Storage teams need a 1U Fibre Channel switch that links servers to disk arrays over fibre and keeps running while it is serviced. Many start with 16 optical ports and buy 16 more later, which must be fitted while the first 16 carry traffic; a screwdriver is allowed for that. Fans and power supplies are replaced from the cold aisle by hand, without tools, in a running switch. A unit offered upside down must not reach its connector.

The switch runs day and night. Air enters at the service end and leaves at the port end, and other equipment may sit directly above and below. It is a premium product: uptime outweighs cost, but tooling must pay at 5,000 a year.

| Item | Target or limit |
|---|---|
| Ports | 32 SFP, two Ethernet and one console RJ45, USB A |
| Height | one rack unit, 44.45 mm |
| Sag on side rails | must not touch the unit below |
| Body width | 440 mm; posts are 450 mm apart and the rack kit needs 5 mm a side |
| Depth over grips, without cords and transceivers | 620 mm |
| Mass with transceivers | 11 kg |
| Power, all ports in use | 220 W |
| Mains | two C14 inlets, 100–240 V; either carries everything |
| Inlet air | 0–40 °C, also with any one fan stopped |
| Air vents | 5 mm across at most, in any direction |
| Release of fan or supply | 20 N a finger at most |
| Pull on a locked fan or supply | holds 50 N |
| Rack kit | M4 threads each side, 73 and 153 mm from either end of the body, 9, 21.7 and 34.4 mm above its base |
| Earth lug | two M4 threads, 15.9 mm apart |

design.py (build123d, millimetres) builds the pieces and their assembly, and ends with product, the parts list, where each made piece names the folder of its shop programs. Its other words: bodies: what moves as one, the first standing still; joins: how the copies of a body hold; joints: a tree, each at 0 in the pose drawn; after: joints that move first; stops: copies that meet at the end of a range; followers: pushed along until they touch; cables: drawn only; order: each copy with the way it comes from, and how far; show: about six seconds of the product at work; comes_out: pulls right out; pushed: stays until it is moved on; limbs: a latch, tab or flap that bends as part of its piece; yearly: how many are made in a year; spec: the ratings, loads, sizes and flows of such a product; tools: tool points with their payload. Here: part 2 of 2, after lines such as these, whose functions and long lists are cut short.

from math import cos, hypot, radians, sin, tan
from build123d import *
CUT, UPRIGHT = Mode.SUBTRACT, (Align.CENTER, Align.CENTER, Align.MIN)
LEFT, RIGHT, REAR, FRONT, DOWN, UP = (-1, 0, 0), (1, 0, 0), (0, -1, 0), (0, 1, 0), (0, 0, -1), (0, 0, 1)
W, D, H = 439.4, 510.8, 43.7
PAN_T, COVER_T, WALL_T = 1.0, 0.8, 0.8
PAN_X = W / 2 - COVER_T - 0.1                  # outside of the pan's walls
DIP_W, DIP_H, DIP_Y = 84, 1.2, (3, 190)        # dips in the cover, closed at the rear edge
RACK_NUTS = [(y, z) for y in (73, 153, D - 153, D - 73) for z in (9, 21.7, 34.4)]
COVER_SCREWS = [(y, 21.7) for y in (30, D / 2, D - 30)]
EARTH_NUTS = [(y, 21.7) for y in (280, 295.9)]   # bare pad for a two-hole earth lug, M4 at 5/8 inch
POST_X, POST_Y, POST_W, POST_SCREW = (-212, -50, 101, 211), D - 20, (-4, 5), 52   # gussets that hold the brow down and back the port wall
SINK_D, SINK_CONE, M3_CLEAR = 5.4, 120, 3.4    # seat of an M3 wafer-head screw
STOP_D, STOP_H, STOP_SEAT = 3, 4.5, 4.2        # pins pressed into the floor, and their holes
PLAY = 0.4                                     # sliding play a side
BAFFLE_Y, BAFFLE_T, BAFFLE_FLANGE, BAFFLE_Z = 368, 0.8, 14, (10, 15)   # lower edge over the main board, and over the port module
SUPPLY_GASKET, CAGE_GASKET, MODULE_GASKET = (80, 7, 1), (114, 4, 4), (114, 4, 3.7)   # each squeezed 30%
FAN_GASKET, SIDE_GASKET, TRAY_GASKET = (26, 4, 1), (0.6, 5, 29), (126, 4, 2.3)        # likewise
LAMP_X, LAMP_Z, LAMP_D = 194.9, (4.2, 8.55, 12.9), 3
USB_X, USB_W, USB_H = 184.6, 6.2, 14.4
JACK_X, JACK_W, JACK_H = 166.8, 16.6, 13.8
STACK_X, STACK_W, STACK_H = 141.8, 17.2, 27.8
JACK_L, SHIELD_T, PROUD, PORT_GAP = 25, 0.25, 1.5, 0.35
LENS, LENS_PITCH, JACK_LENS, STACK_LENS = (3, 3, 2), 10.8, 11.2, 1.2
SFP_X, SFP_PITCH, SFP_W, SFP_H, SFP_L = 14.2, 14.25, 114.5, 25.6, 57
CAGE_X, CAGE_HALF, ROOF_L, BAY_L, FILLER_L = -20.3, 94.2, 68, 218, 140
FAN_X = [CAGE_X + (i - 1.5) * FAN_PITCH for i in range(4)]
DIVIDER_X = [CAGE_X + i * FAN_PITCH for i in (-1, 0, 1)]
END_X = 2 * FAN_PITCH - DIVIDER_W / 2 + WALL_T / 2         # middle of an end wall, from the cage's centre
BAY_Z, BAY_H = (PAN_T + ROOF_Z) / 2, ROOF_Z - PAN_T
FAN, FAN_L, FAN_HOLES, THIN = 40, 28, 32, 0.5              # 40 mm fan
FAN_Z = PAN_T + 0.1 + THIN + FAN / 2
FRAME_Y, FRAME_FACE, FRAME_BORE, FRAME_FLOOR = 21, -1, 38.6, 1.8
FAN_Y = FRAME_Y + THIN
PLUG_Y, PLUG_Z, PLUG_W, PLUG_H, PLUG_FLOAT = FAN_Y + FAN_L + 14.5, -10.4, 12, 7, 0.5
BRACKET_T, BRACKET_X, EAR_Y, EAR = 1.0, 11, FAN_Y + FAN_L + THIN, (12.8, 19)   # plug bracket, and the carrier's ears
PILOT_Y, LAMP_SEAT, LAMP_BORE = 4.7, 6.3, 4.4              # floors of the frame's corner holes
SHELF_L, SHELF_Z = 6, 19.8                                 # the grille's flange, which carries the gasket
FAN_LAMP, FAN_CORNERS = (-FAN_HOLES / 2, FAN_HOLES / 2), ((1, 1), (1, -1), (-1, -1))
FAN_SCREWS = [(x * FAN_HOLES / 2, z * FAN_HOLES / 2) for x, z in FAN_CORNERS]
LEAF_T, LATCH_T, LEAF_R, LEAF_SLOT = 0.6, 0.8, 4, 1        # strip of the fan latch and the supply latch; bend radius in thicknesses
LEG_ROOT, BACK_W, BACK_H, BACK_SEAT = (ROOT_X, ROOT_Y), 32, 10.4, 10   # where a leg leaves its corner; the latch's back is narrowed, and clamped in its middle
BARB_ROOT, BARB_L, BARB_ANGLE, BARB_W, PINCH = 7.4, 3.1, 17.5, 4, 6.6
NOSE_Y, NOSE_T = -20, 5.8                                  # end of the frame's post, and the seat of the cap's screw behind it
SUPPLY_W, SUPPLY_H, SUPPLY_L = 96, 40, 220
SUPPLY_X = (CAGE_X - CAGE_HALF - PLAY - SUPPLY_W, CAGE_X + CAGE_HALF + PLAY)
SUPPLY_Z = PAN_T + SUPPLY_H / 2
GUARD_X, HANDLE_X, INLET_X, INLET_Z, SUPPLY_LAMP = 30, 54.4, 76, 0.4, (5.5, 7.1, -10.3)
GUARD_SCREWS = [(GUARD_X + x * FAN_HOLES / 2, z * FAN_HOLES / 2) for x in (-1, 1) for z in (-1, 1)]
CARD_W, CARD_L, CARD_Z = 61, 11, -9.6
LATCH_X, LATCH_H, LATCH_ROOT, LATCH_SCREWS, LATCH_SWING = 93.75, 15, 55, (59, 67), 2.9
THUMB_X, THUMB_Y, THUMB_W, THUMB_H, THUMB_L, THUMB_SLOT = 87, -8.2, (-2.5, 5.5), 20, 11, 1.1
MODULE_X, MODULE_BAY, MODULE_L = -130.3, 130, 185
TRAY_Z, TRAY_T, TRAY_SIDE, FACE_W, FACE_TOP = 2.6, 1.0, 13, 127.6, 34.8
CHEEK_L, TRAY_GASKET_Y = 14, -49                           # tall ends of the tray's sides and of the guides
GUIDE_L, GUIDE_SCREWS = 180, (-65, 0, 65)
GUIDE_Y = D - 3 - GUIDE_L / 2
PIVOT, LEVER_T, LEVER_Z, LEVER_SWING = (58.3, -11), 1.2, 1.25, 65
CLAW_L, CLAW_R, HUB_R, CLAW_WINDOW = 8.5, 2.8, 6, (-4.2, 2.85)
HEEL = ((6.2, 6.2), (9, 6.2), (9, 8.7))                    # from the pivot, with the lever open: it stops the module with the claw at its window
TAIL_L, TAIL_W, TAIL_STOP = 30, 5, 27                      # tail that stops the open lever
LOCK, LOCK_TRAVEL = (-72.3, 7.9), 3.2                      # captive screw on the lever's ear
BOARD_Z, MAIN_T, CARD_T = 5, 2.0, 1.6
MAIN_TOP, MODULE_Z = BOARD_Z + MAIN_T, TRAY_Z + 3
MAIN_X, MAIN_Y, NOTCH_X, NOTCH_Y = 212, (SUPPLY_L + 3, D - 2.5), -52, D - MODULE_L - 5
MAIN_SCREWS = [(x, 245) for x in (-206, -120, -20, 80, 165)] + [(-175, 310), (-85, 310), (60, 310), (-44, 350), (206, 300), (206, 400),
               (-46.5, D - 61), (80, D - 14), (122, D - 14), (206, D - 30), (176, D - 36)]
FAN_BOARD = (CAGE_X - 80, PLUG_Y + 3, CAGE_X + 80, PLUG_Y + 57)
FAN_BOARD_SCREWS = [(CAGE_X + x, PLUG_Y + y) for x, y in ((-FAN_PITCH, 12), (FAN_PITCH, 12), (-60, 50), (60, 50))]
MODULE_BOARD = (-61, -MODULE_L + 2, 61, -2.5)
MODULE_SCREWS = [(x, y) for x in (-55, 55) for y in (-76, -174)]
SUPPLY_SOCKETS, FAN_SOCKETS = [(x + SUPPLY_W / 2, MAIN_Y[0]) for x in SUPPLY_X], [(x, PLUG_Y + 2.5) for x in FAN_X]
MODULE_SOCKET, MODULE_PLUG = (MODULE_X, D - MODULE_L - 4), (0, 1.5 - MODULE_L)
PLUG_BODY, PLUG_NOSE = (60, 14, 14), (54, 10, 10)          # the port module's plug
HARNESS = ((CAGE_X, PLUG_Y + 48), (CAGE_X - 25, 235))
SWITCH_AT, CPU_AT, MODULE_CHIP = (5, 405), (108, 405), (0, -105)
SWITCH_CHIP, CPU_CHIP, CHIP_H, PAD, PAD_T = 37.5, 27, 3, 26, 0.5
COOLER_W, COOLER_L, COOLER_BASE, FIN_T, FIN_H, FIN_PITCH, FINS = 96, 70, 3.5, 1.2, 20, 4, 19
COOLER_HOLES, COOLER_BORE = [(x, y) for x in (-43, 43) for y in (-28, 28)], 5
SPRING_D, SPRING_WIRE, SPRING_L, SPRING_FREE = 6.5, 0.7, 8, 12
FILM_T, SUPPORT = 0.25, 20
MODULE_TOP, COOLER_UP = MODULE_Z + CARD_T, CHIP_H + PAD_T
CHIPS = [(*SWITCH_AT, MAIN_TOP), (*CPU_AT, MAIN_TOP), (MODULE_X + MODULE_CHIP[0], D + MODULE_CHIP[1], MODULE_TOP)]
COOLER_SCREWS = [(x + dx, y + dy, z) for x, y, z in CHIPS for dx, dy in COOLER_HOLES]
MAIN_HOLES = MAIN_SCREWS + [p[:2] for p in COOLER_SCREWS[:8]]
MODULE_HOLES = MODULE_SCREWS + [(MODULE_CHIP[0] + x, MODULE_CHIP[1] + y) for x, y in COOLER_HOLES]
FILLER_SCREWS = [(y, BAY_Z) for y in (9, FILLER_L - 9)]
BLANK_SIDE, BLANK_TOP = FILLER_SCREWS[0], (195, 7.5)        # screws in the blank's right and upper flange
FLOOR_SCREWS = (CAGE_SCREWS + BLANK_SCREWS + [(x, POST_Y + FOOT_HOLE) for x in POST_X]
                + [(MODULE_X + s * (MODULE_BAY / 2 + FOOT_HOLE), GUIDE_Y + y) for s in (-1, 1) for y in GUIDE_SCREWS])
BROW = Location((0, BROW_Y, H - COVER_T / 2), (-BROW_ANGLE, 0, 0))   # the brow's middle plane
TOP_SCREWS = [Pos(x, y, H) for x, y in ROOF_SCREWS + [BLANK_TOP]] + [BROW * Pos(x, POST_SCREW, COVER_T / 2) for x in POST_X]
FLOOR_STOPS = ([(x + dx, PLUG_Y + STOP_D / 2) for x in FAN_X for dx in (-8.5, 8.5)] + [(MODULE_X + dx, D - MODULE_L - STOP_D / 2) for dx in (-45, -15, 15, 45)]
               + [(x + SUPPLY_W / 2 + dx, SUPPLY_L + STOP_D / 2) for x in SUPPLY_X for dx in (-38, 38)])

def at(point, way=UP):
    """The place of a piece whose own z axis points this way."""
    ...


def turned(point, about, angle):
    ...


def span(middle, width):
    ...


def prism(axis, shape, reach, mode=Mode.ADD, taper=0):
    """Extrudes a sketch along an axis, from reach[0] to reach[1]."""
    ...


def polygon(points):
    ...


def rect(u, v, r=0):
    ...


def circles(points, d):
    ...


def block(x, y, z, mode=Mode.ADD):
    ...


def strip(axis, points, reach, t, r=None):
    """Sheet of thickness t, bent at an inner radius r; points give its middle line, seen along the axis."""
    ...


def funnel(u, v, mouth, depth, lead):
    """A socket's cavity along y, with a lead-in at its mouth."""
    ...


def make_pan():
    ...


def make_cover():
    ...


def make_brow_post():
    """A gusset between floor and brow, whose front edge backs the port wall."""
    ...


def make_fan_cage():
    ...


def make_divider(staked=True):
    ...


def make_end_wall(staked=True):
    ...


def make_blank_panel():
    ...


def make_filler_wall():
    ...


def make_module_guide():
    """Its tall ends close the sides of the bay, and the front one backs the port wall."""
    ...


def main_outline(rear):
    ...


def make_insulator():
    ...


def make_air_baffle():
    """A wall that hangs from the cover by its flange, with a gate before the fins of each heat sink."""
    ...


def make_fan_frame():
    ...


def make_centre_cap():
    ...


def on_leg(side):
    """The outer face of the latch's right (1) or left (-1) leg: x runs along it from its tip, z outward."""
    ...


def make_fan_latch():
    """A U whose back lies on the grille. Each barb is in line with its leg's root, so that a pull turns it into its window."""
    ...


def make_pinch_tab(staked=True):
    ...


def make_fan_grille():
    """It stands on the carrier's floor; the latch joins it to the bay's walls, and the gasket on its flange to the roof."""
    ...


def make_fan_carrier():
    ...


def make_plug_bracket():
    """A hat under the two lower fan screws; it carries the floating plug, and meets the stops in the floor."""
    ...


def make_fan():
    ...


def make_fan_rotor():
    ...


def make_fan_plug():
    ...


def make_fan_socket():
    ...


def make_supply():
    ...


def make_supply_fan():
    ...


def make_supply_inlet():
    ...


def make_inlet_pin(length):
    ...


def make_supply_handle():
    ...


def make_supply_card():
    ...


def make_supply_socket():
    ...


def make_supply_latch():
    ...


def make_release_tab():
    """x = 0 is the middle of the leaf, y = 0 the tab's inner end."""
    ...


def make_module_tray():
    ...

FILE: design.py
def make_ejector_lever():
    (x, y), middle, end, front = PIVOT, LEVER_Z + LEVER_T / 2, -MODULE_BAY / 2 + 0.8, -1.7
    heel = [tuple(turned((x + u, y + v), PIVOT, LEVER_SWING))[:2] for u, v in HEEL]
    with BuildSketch() as plan:
        Polygon((end, front), (end, y + 1), (x - 30, y - 3.5), (x - 10, y - 3.5), (x - TAIL_W / 2, y - TAIL_L + 6), (x - TAIL_W / 2, y - TAIL_L),
                (x + TAIL_W / 2, y - TAIL_L), (x + HUB_R - 0.5, y), (x, y + HUB_R), *heel, (x - 5.3, front), align=None)
        with Locations(PIVOT):
            Circle(HUB_R)
            SlotCenterPoint((CLAW_L / 2, 0), (CLAW_L, 0), 2 * CLAW_R)
    with BuildSketch() as ear:
        Polygon((end + 9, 4), (end + 1, LOCK[1] + 4), (LOCK[0], LOCK[1] + 4), (LOCK[0], LOCK[1] - 4), (end, LOCK[1] - 4), (end, 3.7), (end + 9, 3.7), align=None)
        add(circles([LOCK], 8))
    with BuildPart() as lever:
        prism("z", plan.sketch, (LEVER_Z, LEVER_Z + LEVER_T))
        strip("x", [(front - 1, middle), (LEVER_T / 2, middle), (LEVER_T / 2, 3.8)], (end, end + 9), LEVER_T)
        prism("y", ear.sketch, (0, LEVER_T))
        prism("y", circles([LOCK], 4.6), (0, LEVER_T), CUT)
        with Locations(at((x, y, LEVER_Z), DOWN)):
            CounterSinkHole(2.6, 3.3, LEVER_T, 90)
    return lever.part


def make_module_plug():
    with BuildPart() as plug:
        block(span(0, PLUG_BODY[0]), (0, PLUG_BODY[1]), (0, PLUG_BODY[2]))
        block(span(0, PLUG_NOSE[0]), (-PLUG_NOSE[1], 0), span(PLUG_BODY[2] / 2, PLUG_NOSE[2]))
        chamfer(plug.edges().group_by(Axis.Y)[0], 0.8)
    return plug.part


def make_module_socket():
    with BuildPart() as socket:
        block(span(0, 62), (-16, 0), (0, PLUG_BODY[2] + 0.4))
        funnel(span(0, PLUG_NOSE[0] + 0.4), span(MODULE_TOP + PLUG_BODY[2] / 2 - MAIN_TOP, PLUG_NOSE[2] + 0.4), 0, -5, 1.2)
    return socket.part


# Boards and what stands on them; sockets have their origin on the board, in the port wall's face

def board(outline, holes, t):
    with BuildPart() as bare:
        with BuildSketch():
            add(outline)
            fillet(vertices(), 1.5)
            add(circles(holes, 3.2), mode=CUT)
        extrude(amount=t)
    return bare.part


def make_main_board():
    return board(main_outline(MAIN_Y[0]), MAIN_HOLES, MAIN_T)


def make_fan_board():
    return board(rect(FAN_BOARD[::2], FAN_BOARD[1::2]), FAN_BOARD_SCREWS, CARD_T)


def make_module_board():
    return board(rect(MODULE_BOARD[::2], MODULE_BOARD[1::2]), MODULE_HOLES, CARD_T)


def make_slab(w, length, h):
    with BuildPart() as slab:
        block(span(0, w), span(0, length), (0, h))
    return slab.part


def make_thermal_pad():
    return make_slab(PAD, PAD, PAD_T)


def cooler_section():
    with BuildSketch(mode=Mode.PRIVATE) as section:
        add(rect(span(0, COOLER_W), (0, COOLER_BASE)))
        with Locations((0, COOLER_BASE + FIN_H / 2)), GridLocations(FIN_PITCH, 0, FINS, 1):
            Rectangle(FIN_T, FIN_H)
        fillet(section.vertices().group_by(Axis.Y)[-1], 0.45)
    return section.sketch


def make_heat_sink():
    with BuildPart() as sink:
        prism("y", cooler_section(), span(0, COOLER_L))
        prism("z", circles(COOLER_HOLES, COOLER_BORE), (0, COOLER_BASE), CUT)
    return sink.part


def make_sink_spring():
    with BuildPart() as spring:
        prism("z", circles([(0, 0)], SPRING_D), (0, SPRING_L))
        prism("z", circles([(0, 0)], SPRING_D - 2 * SPRING_WIRE), (0, SPRING_L), CUT)
    return spring.part


def sfp_ports():
    """x, the z of the belly, and the way up of each port: the lower row lies on its back."""
    return [((i - 3.5) * SFP_PITCH, SFP_H / 2 + up * 3.6, up) for i in range(8) for up in (-1, 1)]

def make_port_cage():
    """SFP cage, 14 x 8.95 x 48.8 a port."""
    every = lambda shape: Compound([shape(*port) for port in sfp_ports()])
    with BuildPart() as cage:
        block(span(0, SFP_W), (PROUD - SFP_L, PROUD), (0, SFP_H))
        prism("y", every(lambda x, z, up: rect(span(x, 14), (z, z + up * 8.95))), (PROUD, PROUD - 48.8), CUT)
        prism("y", every(lambda x, z, up: rect(span(x, 3), (z, z - up))), (PROUD - 2.5, PROUD - 5.5), CUT)
        prism("y", every(lambda x, z, up: rect(span(x, 5.5), (z - up * 0.2, z - up * 1.6), 0.5)), (PROUD, PROUD + 1.2))
        prism("y", every(lambda x, z, up: polygon([(x + up * 4.6 + dx, SFP_H / 2 + up * dz) for dx, dz in ((-1.3, -1.3), (1.3, -1.3), (0, 1.5))])),
              (PROUD, PROUD - 4), CUT)
        add(make_port_connector(), mode=CUT)
    return cage.part

def make_port_connector():
    """The cage's own SFP connectors, 11.2 x 5.4 with a slot of 9.4 x 1.3, on one back plate."""
    every = lambda shape: Compound([shape(*port) for port in sfp_ports()])
    with BuildPart(mode=Mode.PRIVATE) as connector:
        block(span(0, SFP_W - 0.5), (PROUD - 48.8, PROUD - SFP_L), (0, SFP_H - 0.25))
        prism("y", every(lambda x, z, up: rect(span(x, 11.2), (z, z + up * 5.4))), (PROUD - 38.4, PROUD - 48.8))
        prism("y", every(lambda x, z, up: rect(span(x, 9.4), span(z + up * 2.75, 1.3))), (PROUD - 38.4, PROUD - 44.4), CUT)
    return connector.part


def make_jack(w, h, mouths, lenses, shield=False):
    """RJ45 jack, 11.9 x 6.8 with latch slots of 6.3 and 4.06, or the shield round it; mouths give each floor and its way up."""
    with BuildPart() as jack:
        block(span(0, w), (PROUD - JACK_L, PROUD), (0, h))
        block(span(0, w - 2 * SHIELD_T), (PROUD - JACK_L + SHIELD_T, PROUD - SHIELD_T), (0, h - SHIELD_T), CUT if shield else Mode.INTERSECT)
        for z, up in mouths:
            block(span(0, 11.9), (PROUD, PROUD - 8.8), (z, z + up * 6.8), CUT)
            block(span(0, 6.3), (PROUD, PROUD - 11.2), (z, z + up * 8.3), CUT)
            block(span(0, 4.06), (PROUD, PROUD - 2.4), (z, z + up * 9.9), CUT)
            block(span(0, 6.3), (PROUD - 2.4, PROUD - 11.2), (z, z + up * 9.9), CUT)
        for x in span(0, LENS_PITCH):
            block(span(x, LENS[0]), (PROUD, PROUD - LENS[1]), (lenses, lenses + LENS[2]), CUT)
    return jack.part


def make_usb_socket():
    """USB type A on edge, 12.5 x 5.1."""
    with BuildPart() as usb:
        block(span(0, USB_W), (0.5 - 19, 0.5), (0, USB_H))
        block(span(0, 5.1), (0.5, -8.5), span(USB_H / 2 + 0.4, 12.5), CUT)
        block((-1.9, -0.1), (0, -8.5), span(USB_H / 2 + 0.4, 11.1))
    return usb.part


def make_status_lamps():
    with BuildPart() as tower:
        block(span(0, 4.6), (-12, -2.6), (0, LAMP_Z[-1] + 2.3))
        prism("y", circles([(0, z) for z in LAMP_Z], LAMP_D), (-2.6, -0.6))   # domes set back in their holes, for the board's play
        fillet(tower.edges().group_by(Axis.Y)[-1], 1.2)
    return tower.part


# Standard parts, along z

def make_round(profile, cross=0):
    """A turned part from its (radius, z) outline; cross is the width of a recess in its top."""
    top = max(z for r, z in profile)
    with BuildPart() as part:
        with BuildSketch(Plane.XZ):
            Polygon(*profile, align=None)
        revolve(axis=Axis.Z)
        for angle in (0, 90) if cross else ():
            prism("z", Rot(Z=angle) * rect(span(0, cross), span(0, cross / 4)), (top, top - cross / 3), CUT)
    return part.part


def make_pan_screw(d, length, head, h, point=0):
    tip = [(0.2, -length), (d / 2, point - length)] if point else [(d / 2, -length)]
    return make_round([(0, -length), *tip, (d / 2, 0), (head / 2, 0), (head / 2, 0.55 * h), (head / 3, h), (0, h)], head / 2)


def make_flush_screw():
    cone = (SINK_D - M3_CLEAR) / 2 / tan(radians(SINK_CONE / 2))
    return make_round([(0, -4), (1.5, -4), (1.5, -cone), (M3_CLEAR / 2, -cone), (SINK_D / 2, 0), (0, 0)], 2.4)


def make_tube(bore, d, h):
    return make_round([(bore / 2, 0), (d / 2, 0), (d / 2, h), (bore / 2, h)])


def make_clinch_nut(d, shank, body, h):
    return make_round([(d / 2, -0.9), (shank / 2, -0.9), (shank / 2, 0), (body / 2, 0), (body / 2, h), (d / 2, h)])


def make_floor_stop():
    """A solid pin, whose head fills its hole in the floor."""
    return make_round([(0, 0), (STOP_SEAT / 2, 0), (STOP_SEAT / 2, PAN_T), (STOP_D / 2, PAN_T), (STOP_D / 2, STOP_H), (0, STOP_H)])


def make_sink_screw():
    shoulder = COOLER_UP + COOLER_BASE + SPRING_L
    return make_round([(0, -4.5), (1.5, -4.5), (1.5, 0), (2.25, 0), (2.25, shoulder), (3.6, shoulder), (3.6, shoulder + 2.5), (0, shoulder + 2.5)], 4)


def make_pivot_screw():
    shoulder = TRAY_Z - LEVER_Z + 0.05
    return make_round([(0, -2.6), (1.5, -2.6), (1.5, 0), (2.5, 0), (2.5, shoulder - 0.75), (3.25, shoulder), (0, shoulder)], 3)


def make_lock_ferrule():
    knurl = 4.68 / 2   # bites into the lever's hole of 4.6
    return make_round([(1.6, 0), (knurl, 0), (knurl, LEVER_T), (3.2, LEVER_T), (3.2, 5), (1.15, 5), (1.15, LOCK_TRAVEL), (1.6, LOCK_TRAVEL)])


def make_lock_screw():
    return make_round([(0, -3), (1.5, -3), (1.5, 0), (1.1, 0), (1.1, 5), (3.5, 5), (3.5, 8), (3, 8.6), (0, 8.6)], 4.5)


def make_lamp():
    with BuildPart() as lamp:
        add(make_round([(0, 0), (1.9, 0), (1.9, 1), (1.5, 1), (1.5, 3.7), (1.1, 4.7), (0, 5.2)]))
        for x in span(0, 2.5):
            block(span(x, 0.5), span(0, 0.5), (-4, 0))
    return lamp.part


def make_lamp_holder():
    return make_round([(1.5, -4), (2.3, -4), (2.3, 0), (2.9, 0), (2.6, 0.8), (1.5, 0.8)])


def make_supply_lamp():
    return make_round([(0, -4), (1.5, -4), (1.5, 0.6), (1.1, 1.5), (0, 2)])


FANS = [Pos(x, 0, FAN_Z) for x in FAN_X]
SUPPLIES = [Pos(x, 0, SUPPLY_Z) for x in SUPPLY_X]
MODULE = Pos(MODULE_X, D, 0)

if __name__ == "__main__":
    divider, end_wall, guide, flush_screw = make_divider(), make_end_wall(), make_module_guide(), make_flush_screw()
    rack_nut, small_nut = make_clinch_nut(4, 5.4, 7.9, 2), make_clinch_nut(3, 4.2, 6.3, 1.5)
    standoff, short_standoff, board_screw = make_tube(3, 4.2, BOARD_Z), make_tube(3, 4.2, MODULE_Z - TRAY_Z), make_pan_screw(3, 5, 5.6, 2.4)
    frame, cap, fan_latch, pinch_tab = make_fan_frame(), make_centre_cap(), make_fan_latch(), make_pinch_tab()
    grille, carrier, fan, rotor = make_fan_grille(), make_fan_carrier(), make_fan(), make_fan_rotor()
    fan_plug, fan_socket, fan_lamp = make_fan_plug(), make_fan_socket(), make_lamp()
    fan_screw, cap_screw = make_pan_screw(2.9, 38, 5.5, 2.4, 2.3), make_pan_screw(2.2, 10, 4, 1.6)
    post, bracket, lamp_spacer = make_brow_post(), make_plug_bracket(), make_tube(3.3, 4, FRAME_Y - LAMP_SEAT - 0.7)
    supply, supply_fan, inlet, handle = make_supply(), make_supply_fan(), make_supply_inlet(), make_supply_handle()
    mains_pin, earth_pin, card, supply_socket = make_inlet_pin(12), make_inlet_pin(15), make_supply_card(), make_supply_socket()
    supply_lamp, holder, guard_head = make_supply_lamp(), make_lamp_holder(), make_round([(0, 0), (2.7, 0), (2.7, 1.2), (2.3, 1.5), (0, 1.5)], 3.2)
    supply_latch, release_tab, latch_screw = make_supply_latch(), make_release_tab(), make_pan_screw(2, 4, 4, 1.6)
    cage, connector, lens, header = make_port_cage(), make_port_connector(), make_slab(*LENS), make_slab(16, 8, 14)
    chip, pad, sink = make_slab(SWITCH_CHIP, SWITCH_CHIP, CHIP_H), make_thermal_pad(), make_heat_sink()
    spring, sink_screw, floor_stop = make_sink_spring(), make_sink_screw(), make_floor_stop()
    cages, on_cage = [Pos(SFP_X, D, MAIN_TOP), MODULE * Pos(Z=MODULE_TOP)], Pos(0, -3.5, SFP_H)
    single, stacked = (JACK_W, JACK_H, [(3.3, 1)], JACK_LENS), (STACK_W, STACK_H, [(11, -1), (16.6, 1)], STACK_LENS)
    lenses = [Pos(x + s * LENS_PITCH / 2, D + PROUD - LENS[1] / 2, MAIN_TOP + z) for x, z in ((JACK_X, JACK_LENS), (STACK_X, STACK_LENS)) for s in (-1, 1)]
    fan_gasket, side_gasket, short_screw = make_slab(*FAN_GASKET), make_slab(*SIDE_GASKET), make_pan_screw(3, 4, 5.6, 2.4)
    supply_gasket, support = make_slab(*SUPPLY_GASKET), make_slab(SUPPORT, SUPPORT, BOARD_Z - PAN_T)
    assembly = Compound(children=[
        Pos() * make_pan(),  # Pan-1
        Pos() * make_cover(),  # Cover-1
        Pos() * make_fan_cage(),  # Fan cage-1
        Pos() * make_blank_panel(),  # Blank panel-1
        Pos() * make_filler_wall(),  # Filler wall-1
        Pos(Z=PAN_T) * make_insulator(),  # Insulator-1
        Pos(Y=BAFFLE_Y) * make_air_baffle(),  # Air baffle-1
        *[Pos(x + SUPPLY_W / 2, 10, H - COVER_T - DIP_H - SUPPLY_GASKET[2]) * supply_gasket for x in SUPPLY_X],  # Supply gasket
        *[Pos(x, y, PAN_T) * support for x, y in (SWITCH_AT, CPU_AT)],  # Chip support
        *[Pos(x, 0, BAY_Z) * divider for x in DIVIDER_X],  # Divider
        *[Pos(CAGE_X + s * END_X, 0, BAY_Z) * Rot(Y=90 - 90 * s) * end_wall for s in (-1, 1)],  # End wall
        *[Pos(MODULE_X + s * MODULE_BAY / 2, GUIDE_Y) * Rot(Z=90 - 90 * s) * guide for s in (-1, 1)],  # Module guide
        *[Pos(x) * post for x in POST_X],  # Brow post
        *[at((s * (PAN_X - PAN_T), y, z), (-s, 0, 0)) * rack_nut for s in (-1, 1) for y, z in RACK_NUTS],  # Rack nut
        *[at((PAN_T - PAN_X, y, z), RIGHT) * rack_nut for y, z in EARTH_NUTS],  # Earth nut
        at((MODULE_X + LOCK[0], D - PAN_T, LOCK[1]), REAR) * small_nut,  # Lock nut-1
        *[Pos(x, y) * standoff for x, y in MAIN_HOLES + FAN_BOARD_SCREWS],  # Standoff
        *[Pos(x, y) * floor_stop for x, y in FLOOR_STOPS],  # Floor stop
        *[at((x, y, 0), DOWN) * flush_screw for x, y in FLOOR_SCREWS],  # Floor screw
        *[at((-PAN_X, y, z), LEFT) * flush_screw for y, z in FILLER_SCREWS],  # Filler screw
        at((PAN_X, *BLANK_SIDE), RIGHT) * flush_screw,  # Blank screw-1
        *[at((s * W / 2, y, z), (s, 0, 0)) * flush_screw for s in (-1, 1) for y, z in COVER_SCREWS],  # Cover screw
        *[place * flush_screw for place in TOP_SCREWS],  # Top screw

        Pos(Z=BOARD_Z) * make_main_board(),  # Main board-1
        Pos(Z=BOARD_Z) * make_fan_board(),  # Fan board-1
        MODULE * Pos(Z=MODULE_Z) * make_module_board(),  # Module board-1
        *[Pos(x, y, MAIN_TOP) * board_screw for x, y in MAIN_SCREWS],  # Main board screw
        *[Pos(x, y, BOARD_Z + CARD_T) * board_screw for x, y in FAN_BOARD_SCREWS],  # Fan board screw
        *[MODULE * Pos(x, y, MODULE_TOP) * short_screw for x, y in MODULE_SCREWS],  # Module board screw
        *[place * cage for place in cages],  # Port cage
        *[place * connector for place in cages],  # Port connector
        cages[0] * on_cage * make_slab(*CAGE_GASKET),  # Cage gasket-1
        cages[1] * on_cage * make_slab(*MODULE_GASKET),  # Module gasket-1
        Pos(JACK_X, D, MAIN_TOP) * make_jack(*single),  # Single jack-1
        Pos(JACK_X, D, MAIN_TOP) * make_jack(*single, shield=True),  # Single shield-1
        Pos(STACK_X, D, MAIN_TOP) * make_jack(*stacked),  # Stacked jack-1
        Pos(STACK_X, D, MAIN_TOP) * make_jack(*stacked, shield=True),  # Stacked shield-1
        *[place * lens for place in lenses[:2]],  # Clear lens
        lenses[2] * lens,  # Amber lens-1
        lenses[3] * lens,  # Green lens-1
        Pos(USB_X, D, MAIN_TOP) * make_usb_socket(),  # USB socket-1
        Pos(LAMP_X, D, MAIN_TOP) * make_status_lamps(),  # Status lamps-1
        *[Pos(x, y, MAIN_TOP) * supply_socket for x, y in SUPPLY_SOCKETS],  # Supply socket
        *[Pos(x, y, BOARD_Z + CARD_T) * fan_socket for x, y in FAN_SOCKETS],  # Fan socket
        Pos(*MODULE_SOCKET, MAIN_TOP) * make_module_socket(),  # Module socket-1
        MODULE * Pos(*MODULE_PLUG, MODULE_TOP) * make_module_plug(),  # Module plug-1
        *[Pos(x, y, z) * header for (x, y), z in zip(HARNESS, (BOARD_Z + CARD_T, MAIN_TOP))],  # Harness connector
        *[Pos(*place) * chip for place in CHIPS[::2]],  # Switching chip
        Pos(*CHIPS[1]) * make_slab(CPU_CHIP, CPU_CHIP, CHIP_H),  # Processor-1
        *[Pos(x, y, z + CHIP_H) * pad for x, y, z in CHIPS],  # Thermal pad
        *[Pos(x, y, z + COOLER_UP) * sink for x, y, z in CHIPS],  # Heat sink
        *[Pos(x, y, z + COOLER_UP + COOLER_BASE) * spring for x, y, z in COOLER_SCREWS],  # Sink spring
        *[Pos(*place) * sink_screw for place in COOLER_SCREWS],  # Sink screw

        *[place * frame for place in FANS],  # Fan frame
        *[place * Plane.XZ.offset(-NOSE_Y).location * cap for place in FANS],  # Centre cap
        *[place * at((0, NOSE_Y + NOSE_T, 0), FRONT) * cap_screw for place in FANS],  # Cap screw
        *[place * fan_latch for place in FANS],  # Fan latch
        *[place * on_leg(s) * pinch_tab for place in FANS for s in (-1, 1)],  # Pinch tab
        *[place * at((FAN_LAMP[0], LAMP_SEAT + 1, FAN_LAMP[1]), REAR) * fan_lamp for place in FANS],  # Fan lamp
        *[place * at((FAN_LAMP[0], LAMP_SEAT + 1, FAN_LAMP[1]), FRONT) * lamp_spacer for place in FANS],  # Lamp spacer
        *[place * grille for place in FANS],  # Fan grille
        *[place * Pos(0, FAN_Y - SHELF_L + FAN_GASKET[1] / 2, SHELF_Z) * fan_gasket for place in FANS],  # Fan gasket
        *[place * fan for place in FANS],  # Fan
        *[place * at((0, FAN_Y + 1.7, 0), FRONT) * rotor for place in FANS],  # Fan rotor
        *[place * carrier for place in FANS],  # Fan carrier
        *[place * bracket for place in FANS],  # Plug bracket
        *[place * at((x, EAR_Y + BRACKET_T * (z < 0), z), FRONT) * fan_screw for place in FANS for x, z in FAN_SCREWS],  # Fan screw
        *[place * Pos(0, PLUG_Y, PLUG_Z) * fan_plug for place in FANS],  # Fan plug

        *[place * supply for place in SUPPLIES],  # Supply
        *[place * Pos(GUARD_X) * supply_fan for place in SUPPLIES],  # Supply impeller
        *[place * at((x, 0.6, z), REAR) * guard_head for place in SUPPLIES for x, z in GUARD_SCREWS],  # Guard head
        *[place * Pos(INLET_X, 0, INLET_Z) * inlet for place in SUPPLIES],  # Supply inlet
        *[place * Pos(INLET_X - 2, 14.5, INLET_Z + z) * mains_pin for place in SUPPLIES for z in (-7, 7)],  # Mains pin
        *[place * Pos(INLET_X + 2, 14.5, INLET_Z) * earth_pin for place in SUPPLIES],  # Earth pin
        *[place * Pos(HANDLE_X) * handle for place in SUPPLIES],  # Supply handle
        *[place * at((SUPPLY_LAMP[0], 0, z), REAR) * holder for place in SUPPLIES for z in SUPPLY_LAMP[1:]],  # Lamp holder
        *[place * at((SUPPLY_LAMP[0], 0, SUPPLY_LAMP[1]), REAR) * supply_lamp for place in SUPPLIES],  # Amber lamp
        *[place * at((SUPPLY_LAMP[0], 0, SUPPLY_LAMP[2]), REAR) * supply_lamp for place in SUPPLIES],  # Green lamp
        *[place * Pos(SUPPLY_W / 2, SUPPLY_L, CARD_Z) * card for place in SUPPLIES],  # Supply card
        *[place * supply_latch for place in SUPPLIES],  # Supply latch
        *[place * at((LATCH_X + LATCH_T / 2, y, 0), RIGHT) * latch_screw for place in SUPPLIES for y in LATCH_SCREWS],  # Latch screw
        *[place * Pos(THUMB_X, THUMB_Y) * release_tab for place in SUPPLIES],  # Release tab

        MODULE * make_module_tray(),  # Module tray-1

        MODULE * Pos(0, TRAY_GASKET_Y, TRAY_Z - TRAY_GASKET[2]) * make_slab(*TRAY_GASKET),  # Tray gasket-1

        *[MODULE * Pos(s * (MODULE_BAY / 2 - PLAY + SIDE_GASKET[0] / 2), -5, FACE_TOP - SIDE_GASKET[2]) * side_gasket for s in (-1, 1)],  # Side gasket
        *[MODULE * Pos(x, y, TRAY_Z) * short_standoff for x, y in MODULE_HOLES],  # Short standoff
        MODULE * Pos(*MODULE_CHIP, TRAY_Z + TRAY_T) * make_slab(SUPPORT, SUPPORT, MODULE_Z - TRAY_Z - TRAY_T),  # Thin support-1
        MODULE * Pos(*PIVOT, TRAY_Z + TRAY_T) * small_nut,  # Pivot nut-1
        MODULE * at((*PIVOT, TRAY_Z), DOWN) * make_pivot_screw(),  # Pivot screw-1
        MODULE * make_ejector_lever(),  # Ejector lever-1
        MODULE * at((LOCK[0], 0, LOCK[1]), FRONT) * make_lock_ferrule(),  # Lock ferrule-1
        MODULE * at((LOCK[0], 0, LOCK[1]), FRONT) * make_lock_screw(),  # Lock screw-1
    ])


def copies(name, count, unit=0):
    """The names of the count copies that belong to one unit."""
    return [f"{name}-{unit * count + k + 1}" for k in range(count)]


def parts(unit, *names):
    return [f"{name}-{unit + 1}" for name in names]


def put(names, way=UP, travel=50):
    return {"put": [names] if isinstance(names, str) else names, "from": way, "travel": travel}


def made(name, material, finish, **more):
    return {name: {"folder": name.lower().replace(" ", "_"), "material": material, "finish": finish, **more}}


def bought(name, what, finish=None, **more):
    return {name: {"bought": what, **({"finish": finish} if finish else {}), **more}}


def m3(start, end):
    return [{"male": True, "d": 3, "pitch": 0.5, "from": [0, 0, start], "to": [0, 0, end]}]


def supply_unit(i):
    return (parts(i, "Supply", "Supply impeller", "Supply inlet", "Earth pin", "Supply handle", "Amber lamp", "Green lamp", "Supply card")
            + copies("Guard head", 4, i) + copies("Mains pin", 2, i) + copies("Lamp holder", 2, i))


def fan_unit(i):
    return (parts(i, "Fan frame", "Centre cap", "Cap screw", "Fan latch", "Fan lamp", "Lamp spacer", "Fan grille", "Fan gasket", "Fan", "Fan carrier", "Plug bracket")
            + parts(i, "Fan plug") + copies("Pinch tab", 2, i) + copies("Fan screw", 3, i))


def cooler_steps(i):
    return [{"group": f"cooler {i + 1}", "steps": [put(parts(i, "Heat sink")), put(parts(i, "Thermal pad"), DOWN)]}, put(f"@cooler {i + 1}"),
            put(copies("Sink spring", 4, i)), put(copies("Sink screw", 4, i))]


def fan_steps(i):
    tabs = [put(name, tuple(on_leg(s).z_axis.direction), 20) for name, s in zip(copies("Pinch tab", 2, i), (-1, 1))]
    return [{"group": f"latch {i + 1}", "steps": [put(parts(i, "Fan latch")), *tabs]},
            {"group": f"fan module {i + 1}", "steps": [
                put(parts(i, "Fan frame")), put(parts(i, "Centre cap"), REAR), put(parts(i, "Cap screw"), FRONT),
                {"put": [f"@latch {i + 1}"], "path": [[0, 2, 0], [0, 0, 40]]},
                *[put(parts(i, name), FRONT) for name in ("Fan lamp", "Lamp spacer", "Fan grille")], put(parts(i, "Fan", "Fan rotor"), FRONT),
                put(parts(i, "Fan carrier"), FRONT, 70), put(parts(i, "Plug bracket"), FRONT), put(copies("Fan screw", 3, i), FRONT),
                put(parts(i, "Fan plug"), FRONT), put(parts(i, "Fan gasket"))]},
            put(f"@fan module {i + 1}", REAR, FAN_OUT)]


def supply_steps(i):
    return [{"group": f"supply {i + 1}", "steps": [put(supply_unit(i)), put(parts(i, "Supply latch"), RIGHT),
                                                  put(copies("Latch screw", 2, i), RIGHT), put(parts(i, "Release tab"), REAR)]},
            put(f"@supply {i + 1}", REAR, SUPPLY_OUT)]


def fan_leads(i):
    """The fan's supply, return, tachometer and speed leads, and the two of its lamp, to the back of the plug."""
    body, x, back = f"fan module {i + 1}", FAN_X[i], FAN_Y + FAN_L
    plug = lambda dx: [body, [x + dx, PLUG_Y - 6, FAN_Z + PLUG_Z + 1.5], FRONT]
    lamp = lambda dx, y: [body, [x + FAN_LAMP[0] + dx, y, FAN_Z + FAN_LAMP[1]], FRONT]
    return ([{"d": 1, "finish": f"{colour} plastic", "through": [[body, [x + dx, back, FAN_Z - 5], FRONT], plug(dx)]}
             for dx, colour in ((-2.4, "red"), (-0.8, "black"), (0.8, "yellow"), (2.4, "blue"))]
            + [{"d": 0.8, "finish": f"{colour} plastic", "through": [lamp(2 * dx, LAMP_SEAT + 5), lamp(dx, FRAME_Y), lamp(dx, back + 1.5), plug(dx - 4.5)]}
               for dx, colour in ((-0.6, "red"), (0.6, "black"))])


FAN_OUT, SUPPLY_OUT, MODULE_OUT, EJECT, LOCK_TURNS = 90, 240, 200, 5, LOCK_TRAVEL / 0.5 * 360
STEEL, ZINC, GREY, BLUE, DARK = "galvanised steel DX51D", "zinc steel", "#8f8d8e paint", "#0a78b8 plastic", "#34323c plastic"
SUPPLY = "hot-swap power supply 650 W, 100-240 V AC to 12 V 54 A, fused, sealed, with C14 inlet and a fan guard of 4.3 mm hexagons"
FAN_UNIT, SFP = "fan 40 x 28 12 V 8 W 24 CFM 600 Pa", "stacked 2 x 8 SFP28 cage with connectors, EMI fingers and light pipes, press-fit"
SINGLE, STACKED = "shielded RJ45 jack with magnetics and LEDs", "shielded 2 x 1 RJ45 jack, lower port with magnetics and LEDs, upper port plain"
GASKET = "fabric-over-foam EMI gasket, self-adhesive"
CAPTIVE, WAFER = "captive panel screw M3 with ferrule", "wafer-head countersunk screw M3x4, 120 degrees, with locking patch"
MAIN_PARTS = ["Single jack-1", "Stacked jack-1", "USB socket-1", "Status lamps-1", "Supply socket-1", "Supply socket-2",
              "Module socket-1", "Harness connector-2", "Switching chip-1", "Processor-1"]
FAN_BOARD_PARTS, MODULE_PARTS = copies("Fan socket", 4) + ["Harness connector-1"], ["Module plug-1", "Switching chip-2"]
STANDOFFS, SHORT_STANDOFFS = copies("Standoff", len(MAIN_HOLES + FAN_BOARD_SCREWS)), copies("Short standoff", len(MODULE_HOLES))
ON_PAN, ON_COVER = ["Insulator-1"] + copies("Chip support", 2), ["Air baffle-1"] + copies("Supply gasket", 2)
GUIDE_COUNT = 2 * len(GUIDE_SCREWS)
FLOOR_PINS = copies("Floor stop", len(FLOOR_STOPS))   # two a fan, four for the port module, two a supply
ON_TRAY, BAY_WALLS = ["Tray gasket-1"] + copies("Side gasket", 2), copies("Divider", 3) + copies("End wall", 2)
FAN_LATCHES = [{f"fan {i + 1} {hand} latch": PINCH for hand in ("left", "right")} for i in range(4)]

product = {
    "name": "1U Fibre Channel switch, 32 ports",
    "yearly": 5000,
    "pieces": {
        **made("Pan", STEEL, GREY), **made("Cover", STEEL, GREY), **made("Fan cage", STEEL, ZINC), **made("Blank panel", STEEL, ZINC),
        **made("Divider", STEEL, ZINC, set=True), **made("End wall", STEEL, ZINC, set=True),
        **made("Module guide", STEEL, ZINC), **made("Brow post", STEEL, ZINC),
        **made("Filler wall", STEEL, GREY), **made("Module tray", STEEL, GREY), **made("Ejector lever", "stainless steel 304", "stainless steel"),
        # The pad is filled silicone of 3 W/mK
        **made("Insulator", "PC V0", "black plastic"), **made("Thermal pad", "silicone", "grey rubber"), **made("Air baffle", "PC V0", "black plastic"),
        **made("Main board", "FR4", "green plastic"), **made("Fan board", "FR4", "green plastic"), **made("Module board", "FR4", "green plastic"),
        **made("Heat sink", "aluminium 6063-T6", "aluminium"), **made("Sink spring", "spring steel", "steel"),
        **made("Fan frame", "PC-ABS V0", DARK), **made("Centre cap", "PC-ABS V0", "#4c4a57 plastic"),
        **made("Pinch tab", "PC-ABS V0", BLUE, set=True), **made("Release tab", "PC-ABS V0", BLUE),
        **made("Fan grille", STEEL, ZINC), **made("Fan carrier", STEEL, ZINC), **made("Plug bracket", STEEL, ZINC),
        **made("Fan latch", "stainless spring steel 301", "stainless steel", flexible=True),
        **made("Supply latch", "stainless spring steel 301", "stainless steel", flexible=True),
        **bought("Rack nut", "CLINCH M4"), **bought("Earth nut", "CLINCH M4"), **bought("Lock nut", "CLINCH M3"), **bought("Pivot nut", "CLINCH M3"),
        **bought("Standoff", "STANDOFF M3x5"), **bought("Short standoff", "STANDOFF M3x3"),
        **bought("Floor stop", "self-clinching pin 3 x 4.5, solid, with flush head", ZINC, material="steel"),
        **bought("Floor screw", WAFER, ZINC, material="steel", threads=m3(-0.6, -4)),
        **bought("Filler screw", WAFER, ZINC, material="steel", threads=m3(-0.6, -4)),
        **bought("Blank screw", WAFER, ZINC, material="steel", threads=m3(-0.6, -4)),
        **bought("Cover screw", WAFER, GREY, material="steel", threads=m3(-0.6, -4)),
        **bought("Top screw", WAFER, GREY, material="steel", threads=m3(-0.6, -4)),
        # Board, sink and latch screws are ordered with a locking patch, which their names leave out
        **bought("Main board screw", "ISO7045 M3x5"), **bought("Fan board screw", "ISO7045 M3x5"), **bought("Module board screw", "ISO7045 M3x4"),
        **bought("Sink screw", "shoulder screw 4.5 x 15, M3x4.5", ZINC, material="steel", threads=m3(0, -4.5)),
        **bought("Pivot screw", "countersunk shoulder screw 5 x 1.4, M3x2.6, with locking patch", ZINC, material="steel", threads=m3(0, -2.6)),
        **bought("Lock ferrule", CAPTIVE, ZINC, material="steel"), **bought("Lock screw", CAPTIVE, ZINC, material="steel", threads=m3(0, -3)),
        **bought("Cap screw", "thread-forming screw for plastics 2.2 x 10, blunt", ZINC, material="steel",
                 threads=[{"male": True, "d": 2.2, "pitch": -0.98, "from": [0, 0, 0], "to": [0, 0, -10]}]),
        **bought("Fan screw", "TAPPING 2.9x38"), **bought("Latch screw", "ISO7045 M2x4"),
        **bought("Fan", FAN_UNIT, "black plastic", material="PBT-GF30 V0", grams=35),
        **bought("Fan rotor", FAN_UNIT, "black plastic", material="PBT-GF30 V0", grams=15),
        **bought("Fan lamp", "LED 3", "#22302a plastic"), **bought("Lamp spacer", "LED spacer 4 x 14", "white plastic", material="PA6 V0"),
        **bought("Fan plug", f"blind-mate panel plug, 6 poles, snap-in, float {PLUG_FLOAT}", "black plastic", material="PA6 V0", grams=2),
        **bought("Fan socket", "blind-mate board socket, 6 poles", "black plastic", material="PA6 V0", grams=2),
        **bought("Harness connector", "wire-to-board connector, 8 poles, mated pair", "black plastic", material="PA6 V0", grams=4),
        **bought("Supply socket", "card-edge power socket 12 V 60 A", "black plastic", material="PBT-GF30 V0", grams=18),
        **bought("Module socket", "high-speed backplane socket, 32 pairs, with power blades, press-fit", "black plastic", material="PBT-GF30 V0", grams=25),
        **bought("Module plug", "high-speed backplane plug, 32 pairs, with power blades and a short enable contact, press-fit", "black plastic", material="PBT-GF30 V0", grams=25),
        **bought("Port cage", SFP, "nickel", material="nickel silver", grams=95),
        **bought("Port connector", SFP, "black plastic", material="PBT-GF30 V0", grams=45),
        **bought("Single jack", SINGLE, "black plastic", material="PBT-GF30 V0", grams=4),
        **bought("Single shield", SINGLE, "nickel", material="nickel silver", grams=2),
        **bought("Stacked jack", STACKED, "black plastic", material="PBT-GF30 V0", grams=8),
        **bought("Stacked shield", STACKED, "nickel", material="nickel silver", grams=4),
        **bought("Clear lens", SINGLE, "#8a8c86 plastic", material="PC"),
        **bought("Green lens", STACKED, "green plastic", material="PC"), **bought("Amber lens", STACKED, "orange plastic", material="PC"),
        # The gaskets conduct through their metallised fabric; only their core is foam
        **bought("Supply gasket", GASKET, "dark grey rubber", material="foam"), **bought("Cage gasket", GASKET, "dark grey rubber", material="foam"),
        **bought("Module gasket", GASKET, "dark grey rubber", material="foam"), **bought("Fan gasket", GASKET, "dark grey rubber", material="foam"),
        **bought("Tray gasket", GASKET, "dark grey rubber", material="foam"), **bought("Side gasket", GASKET, "dark grey rubber", material="foam"),
        **bought("Chip support", "self-adhesive spacer 20 x 20 x 4", "black plastic", material="PC V0"),
        **bought("Thin support", "self-adhesive spacer 20 x 20 x 2", "black plastic", material="PC V0"),
        **bought("USB socket", "USB type A socket, upright", "nickel", inside="black plastic", material="nickel silver", grams=3),
        **bought("Status lamps", "three-level LED indicator, 3 mm", "#55555a plastic", material="PA6 V0", grams=1),
        **bought("Switching chip", "switching chip BGA 37.5 x 37.5, 35 W", "nickel", grams=15),
        **bought("Processor", "processor BGA 27 x 27, 15 W", "nickel", grams=8),
        **bought("Supply", SUPPLY, ZINC, material="steel", grams=1150, threads=[
            {"male": False, "d": 2, "pitch": 0.4, "from": [LATCH_X - LATCH_T / 2, y, 0], "to": [LATCH_X - 6, y, 0]} for y in LATCH_SCREWS]),
        **bought("Supply impeller", SUPPLY, "black plastic", grams=45),
        **bought("Supply inlet", SUPPLY, "black plastic", grams=8), **bought("Supply handle", SUPPLY, "black paint", grams=17),
        **bought("Mains pin", SUPPLY, "nickel", grams=1), **bought("Earth pin", SUPPLY, "nickel", grams=1),
        **bought("Guard head", SUPPLY, "nickel", grams=0.2), **bought("Lamp holder", SUPPLY, "#3a3a3c plastic", grams=0.1),
        **bought("Amber lamp", SUPPLY, "#b8500f plastic", grams=0.1), **bought("Green lamp", SUPPLY, "#14803c plastic", grams=0.1),
        **bought("Supply card", SUPPLY, "gold", grams=3),
    },
    "bodies": {
        "chassis": ["Pan-1"],
        **{f"fan module {i + 1}": fan_unit(i) for i in range(4)},
        **{f"rotor {i + 1}": parts(i, "Fan rotor") for i in range(4)},
        **{f"supply {i + 1}": supply_unit(i) + parts(i, "Supply latch", "Release tab") + copies("Latch screw", 2, i) for i in range(2)},
        "port module": ["Module tray-1", "Module board-1", "Pivot nut-1", "Pivot screw-1", "Port cage-2", "Port connector-2", "Module gasket-1", "Thin support-1",
                        "Thermal pad-3", "Heat sink-3", *MODULE_PARTS, *SHORT_STANDOFFS, *copies("Module board screw", 4),
                        *copies("Sink spring", 4, 2), *copies("Sink screw", 4, 2), *ON_TRAY],
        "lever": ["Ejector lever-1", "Lock ferrule-1"],
        "lock screw": ["Lock screw-1"],
    },
    "joins": [
        # Standoffs, pins, nuts and ferrule are self-clinching: the sheet flows into an undercut, which is not drawn
        *[[name, "Pan-1", "press"] for name in STANDOFFS + FLOOR_PINS + copies("Rack nut", 24) + copies("Earth nut", 2) + ["Lock nut-1"]],
        *[[name, "Module tray-1", "press"] for name in SHORT_STANDOFFS + ["Pivot nut-1"]],
        ["Lock ferrule-1", "Ejector lever-1", "press"],
        *[[name, sheet, "stake"] for name in BAY_WALLS for sheet in ("Pan-1", "Fan cage-1")],
        # Film, supports, baffle and gaskets stick by their own adhesive backing
        *[[name, "Module tray-1", "glue"] for name in ON_TRAY + ["Thin support-1"]], *[[*parts(i, "Fan gasket", "Fan grille"), "glue"] for i in range(4)],
        *[[name, "Pan-1", "glue"] for name in ON_PAN], *[[name, "Cover-1", "glue"] for name in ON_COVER],
        ["Cage gasket-1", "Port cage-1", "glue"], ["Module gasket-1", "Port cage-2", "glue"],
        # Cages and backplane connectors hold by press-fit pins, without solder; of a harness connector only the header is soldered, and its plug latches in
        *[[name, "Main board-1", "solder"] for name in MAIN_PARTS + ["Port cage-1"]],
        *[[name, "Fan board-1", "solder"] for name in FAN_BOARD_PARTS],
        *[[name, "Module board-1", "solder"] for name in MODULE_PARTS + ["Port cage-2"]],
        # A pad is only tacky; the sink's springs hold it on the chip
        *[[*parts(i, "Thermal pad", "Heat sink"), "glue"] for i in range(3)],
        *[[name, f"Fan latch-{i + 1}", "stake"] for i in range(4) for name in copies("Pinch tab", 2, i)],
        *[[*parts(i, "Fan plug", "Plug bracket"), "snap"] for i in range(4)],
        *[[*parts(i, "Release tab", "Supply latch"), "snap"] for i in range(2)],
    ],
    "limbs": [
        *[{"name": name, "of": f"Fan latch-{i + 1}", "box": [[min(s, s * 23), NOSE_Y, -7], [max(s, s * 23), LEG_ROOT[1], 7]],
           "at": [FAN_X[i] + s * LEG_ROOT[0], LEG_ROOT[1], FAN_Z], "axis": [0, 0, -s], "range": [0, PINCH], "with": [tab]}
          for i in range(4) for name, s, tab in zip(FAN_LATCHES[i], (-1, 1), copies("Pinch tab", 2, i))],
        *[{"name": f"supply {i + 1} latch", "of": f"Supply latch-{i + 1}", "box": [[80, -20, -8], [100, LATCH_ROOT, 8]],
           "at": [SUPPLY_X[i] + LATCH_X, LATCH_ROOT, SUPPLY_Z], "axis": DOWN, "range": [0, LATCH_SWING], "with": parts(i, "Release tab")} for i in range(2)],
    ],
    "joints": [
        *[{"name": f"fan {i + 1}", "type": "slide", "on": "chassis", "moves": f"fan module {i + 1}", "at": [x, 0, FAN_Z], "axis": REAR,
           "range": [0, FAN_OUT], "comes_out": True, "after": FAN_LATCHES[i]} for i, x in enumerate(FAN_X)],
        *[{"name": f"rotor {i + 1}", "type": "hinge", "on": f"fan module {i + 1}", "moves": f"rotor {i + 1}", "at": [x, FAN_Y, FAN_Z], "axis": REAR}
          for i, x in enumerate(FAN_X)],
        *[{"name": f"supply {i + 1}", "type": "slide", "on": "chassis", "moves": f"supply {i + 1}", "at": [x + SUPPLY_W / 2, 0, SUPPLY_Z], "axis": REAR,
           "range": [0, SUPPLY_OUT], "comes_out": True, "after": {f"supply {i + 1} latch": LATCH_SWING}} for i, x in enumerate(SUPPLY_X)],
        {"name": "port module", "type": "slide", "on": "chassis", "moves": "port module", "at": [MODULE_X, D, TRAY_Z], "axis": FRONT,
         "range": [0, MODULE_OUT], "comes_out": True, "after": {"lock": LOCK_TURNS, "lever": LEVER_SWING}},
        {"name": "lever", "type": "hinge", "on": "port module", "moves": "lever", "at": [MODULE_X + PIVOT[0], D + PIVOT[1], LEVER_Z], "axis": DOWN,
         "range": [0, LEVER_SWING], "after": {"lock": LOCK_TURNS}},
        # The lock screw rides on the lever, but its thread runs in the chassis' nut; it comes out of that nut and stays captive in its ferrule
        {"name": "lock", "type": "screw", "on": "lever", "moves": "lock screw", "at": [MODULE_X + LOCK[0], D, LOCK[1]], "axis": FRONT,
         "pitch": 0.5, "range": [0, LOCK_TURNS], "comes_out": True},
    ],
    "followers": [{"joint": "port module", "between": ["Ejector lever-1", "Module guide-2"], "pushed": True}],
    "stops": [
        *[{"joint": f"fan {i + 1}", "at": 0, "between": [f"Plug bracket-{i + 1}", FLOOR_PINS[2 * i]]} for i in range(4)],
        *[{"joint": f"supply {i + 1}", "at": 0, "between": [f"Supply-{i + 1}", FLOOR_PINS[2 * i + 12]]} for i in range(2)],
        *[{"joint": name, "at": PINCH, "between": [name, f"Fan frame-{i + 1}"]} for i in range(4) for name in FAN_LATCHES[i]],
        *[{"joint": f"supply {i + 1} latch", "at": LATCH_SWING, "between": [f"supply {i + 1} latch", f"Supply-{i + 1}"]} for i in range(2)],
        {"joint": "port module", "at": 0, "between": ["Module tray-1", FLOOR_PINS[8]]},
        {"joint": "lever", "at": 0, "between": ["Ejector lever-1", "Pan-1"]},
        {"joint": "lever", "at": LEVER_SWING, "between": ["Ejector lever-1", "Module tray-1"]},
    ],
    "cables": [
        *[lead for i in range(4) for lead in fan_leads(i)],
        *[{"d": 1.8, "finish": f"{colour} plastic", "through": [["chassis", [HARNESS[0][0] + dx, HARNESS[0][1], BOARD_Z + CARD_T + 14], UP],
                                                                ["chassis", [HARNESS[1][0] + dx, 170, 28], FRONT],
                                                                ["chassis", [HARNESS[1][0] + dx, HARNESS[1][1], MAIN_TOP + 14], DOWN]]}
          for dx, colour in ((-4.5, "red"), (-1.5, "black"), (1.5, "yellow"), (4.5, "white"))],
    ],
    "order": [
        put("Pan-1"), put(STANDOFFS + FLOOR_PINS, DOWN), put(copies("Rack nut", 12) + copies("Earth nut", 2), RIGHT, 10), put(copies("Rack nut", 12, 1), LEFT, 10),
        put("Lock nut-1", REAR, 10), {"group": "fan cage", "steps": [put("Fan cage-1"), put(BAY_WALLS, DOWN)]}, put("@fan cage"),
        put(["Blank panel-1", "Filler wall-1"]), put(copies("Filler screw", 2), LEFT), put("Blank screw-1", RIGHT), put(copies("Brow post", 4)),
        put(copies("Floor screw", len(FLOOR_SCREWS))[:-GUIDE_COUNT], DOWN), put(ON_PAN),
        {"group": "main board", "steps": [
            put("Main board-1"), put(MAIN_PARTS[2:]), put(parts(0, "Single jack", "Single shield") + copies("Clear lens", 2)),
            put(parts(0, "Stacked jack", "Stacked shield", "Green lens", "Amber lens")), put(parts(0, "Port cage", "Port connector"))]},
        {"put": ["@main board"], "path": [[0, -4.5, 0], [0, 0, 60]]}, put(copies("Main board screw", len(MAIN_SCREWS))), *cooler_steps(0), *cooler_steps(1),
        {"group": "fan board", "steps": [put("Fan board-1"), put(FAN_BOARD_PARTS)]},
        {"put": ["@fan board"], "path": [[0, 0, 0.5], [0, 6, 0], [0, 0, 60]]}, put(copies("Fan board screw", 4)),
        {"group": "module board", "steps": [put("Module board-1"), put(MODULE_PARTS), put(parts(1, "Port cage", "Port connector"))]},
        {"group": "lever", "steps": [put("Ejector lever-1"), put(["Lock ferrule-1", "Lock screw-1"], FRONT)]},
        {"group": "port module", "steps": [
            put("Module tray-1"), put(SHORT_STANDOFFS, DOWN), put(["Pivot nut-1", "Thin support-1"]),
            {"put": ["@module board"], "path": [[0, -5, 0], [0, 0, 60]]},
            put(copies("Module board screw", 4)), *cooler_steps(2), put("@lever", DOWN), put("Pivot screw-1", DOWN),
            *[put(name, way, 10) for name, way in zip(ON_TRAY, (DOWN, LEFT, RIGHT))]]},
        {"put": ["@port module"], "path": [[0, 6, 0], [0, 0, 60]]},
        put(copies("Module guide", 2)), put(copies("Floor screw", len(FLOOR_SCREWS))[-GUIDE_COUNT:], DOWN),
        put(["Cage gasket-1", "Module gasket-1"]), {"group": "cover", "steps": [put("Cover-1"), put(ON_COVER, DOWN)]},
        put("@cover"), put(copies("Cover screw", 3), LEFT), put(copies("Cover screw", 3, 1), RIGHT),
        put(copies("Top screw", 5)), put(copies("Top screw", 9)[5:], tuple(BROW.z_axis.direction)),
        *[step for i in range(4) for step in fan_steps(i)], *[step for i in range(2) for step in supply_steps(i)],
    ],
    "show": [
        {"light": True, "seconds": 0.3},
        {"move": {f"rotor {i + 1}": 1080 for i in range(4)}, "seconds": 1.2, "steady": True},
        {"move": {**FAN_LATCHES[1], "supply 2 latch": LATCH_SWING, "lock": LOCK_TURNS}, "seconds": 0.6},
        {"move": {"fan 2": 70, "supply 2": 130, "lever": LEVER_SWING}, "seconds": 1.2},
        {"move": {"port module": 100}, "seconds": 0.7},
        {"move": {"fan 2": 0, "supply 2": 0, "port module": EJECT}, "seconds": 1.2},
        {"move": {**dict.fromkeys(FAN_LATCHES[1], 0), "supply 2 latch": 0, "lever": 0}, "seconds": 0.5},
        {"move": {"port module": 0, "lock": 0}, "seconds": 0.4},
    ],

    "spec": {
        # Mass and watts are those of the switch with all its transceivers; as drawn, without them, it weighs 8.9 kg
        "size": [W, None, H], "grams": 9800, "volts": 230, "watts": 190,
        "mates": [["Port cage-1", "SFP cage"], ["Port cage-2", "SFP cage"], ["Single jack-1", "RJ45 jack"], ["Stacked jack-1", "RJ45 jack"],
                  ["Supply inlet-1", "C14"], ["Fan-1", "fan 40"]],
        "swap": {"pull": REAR, "grip": "Supply handle-1", "release": "supply 1 latch", "tools": False},
        "air": {"in": REAR, "watts": 190, "rise": 12, "inlet": 40},
        "floats": dict.fromkeys(copies("Fan plug", 4), PLUG_FLOAT),
    },
}
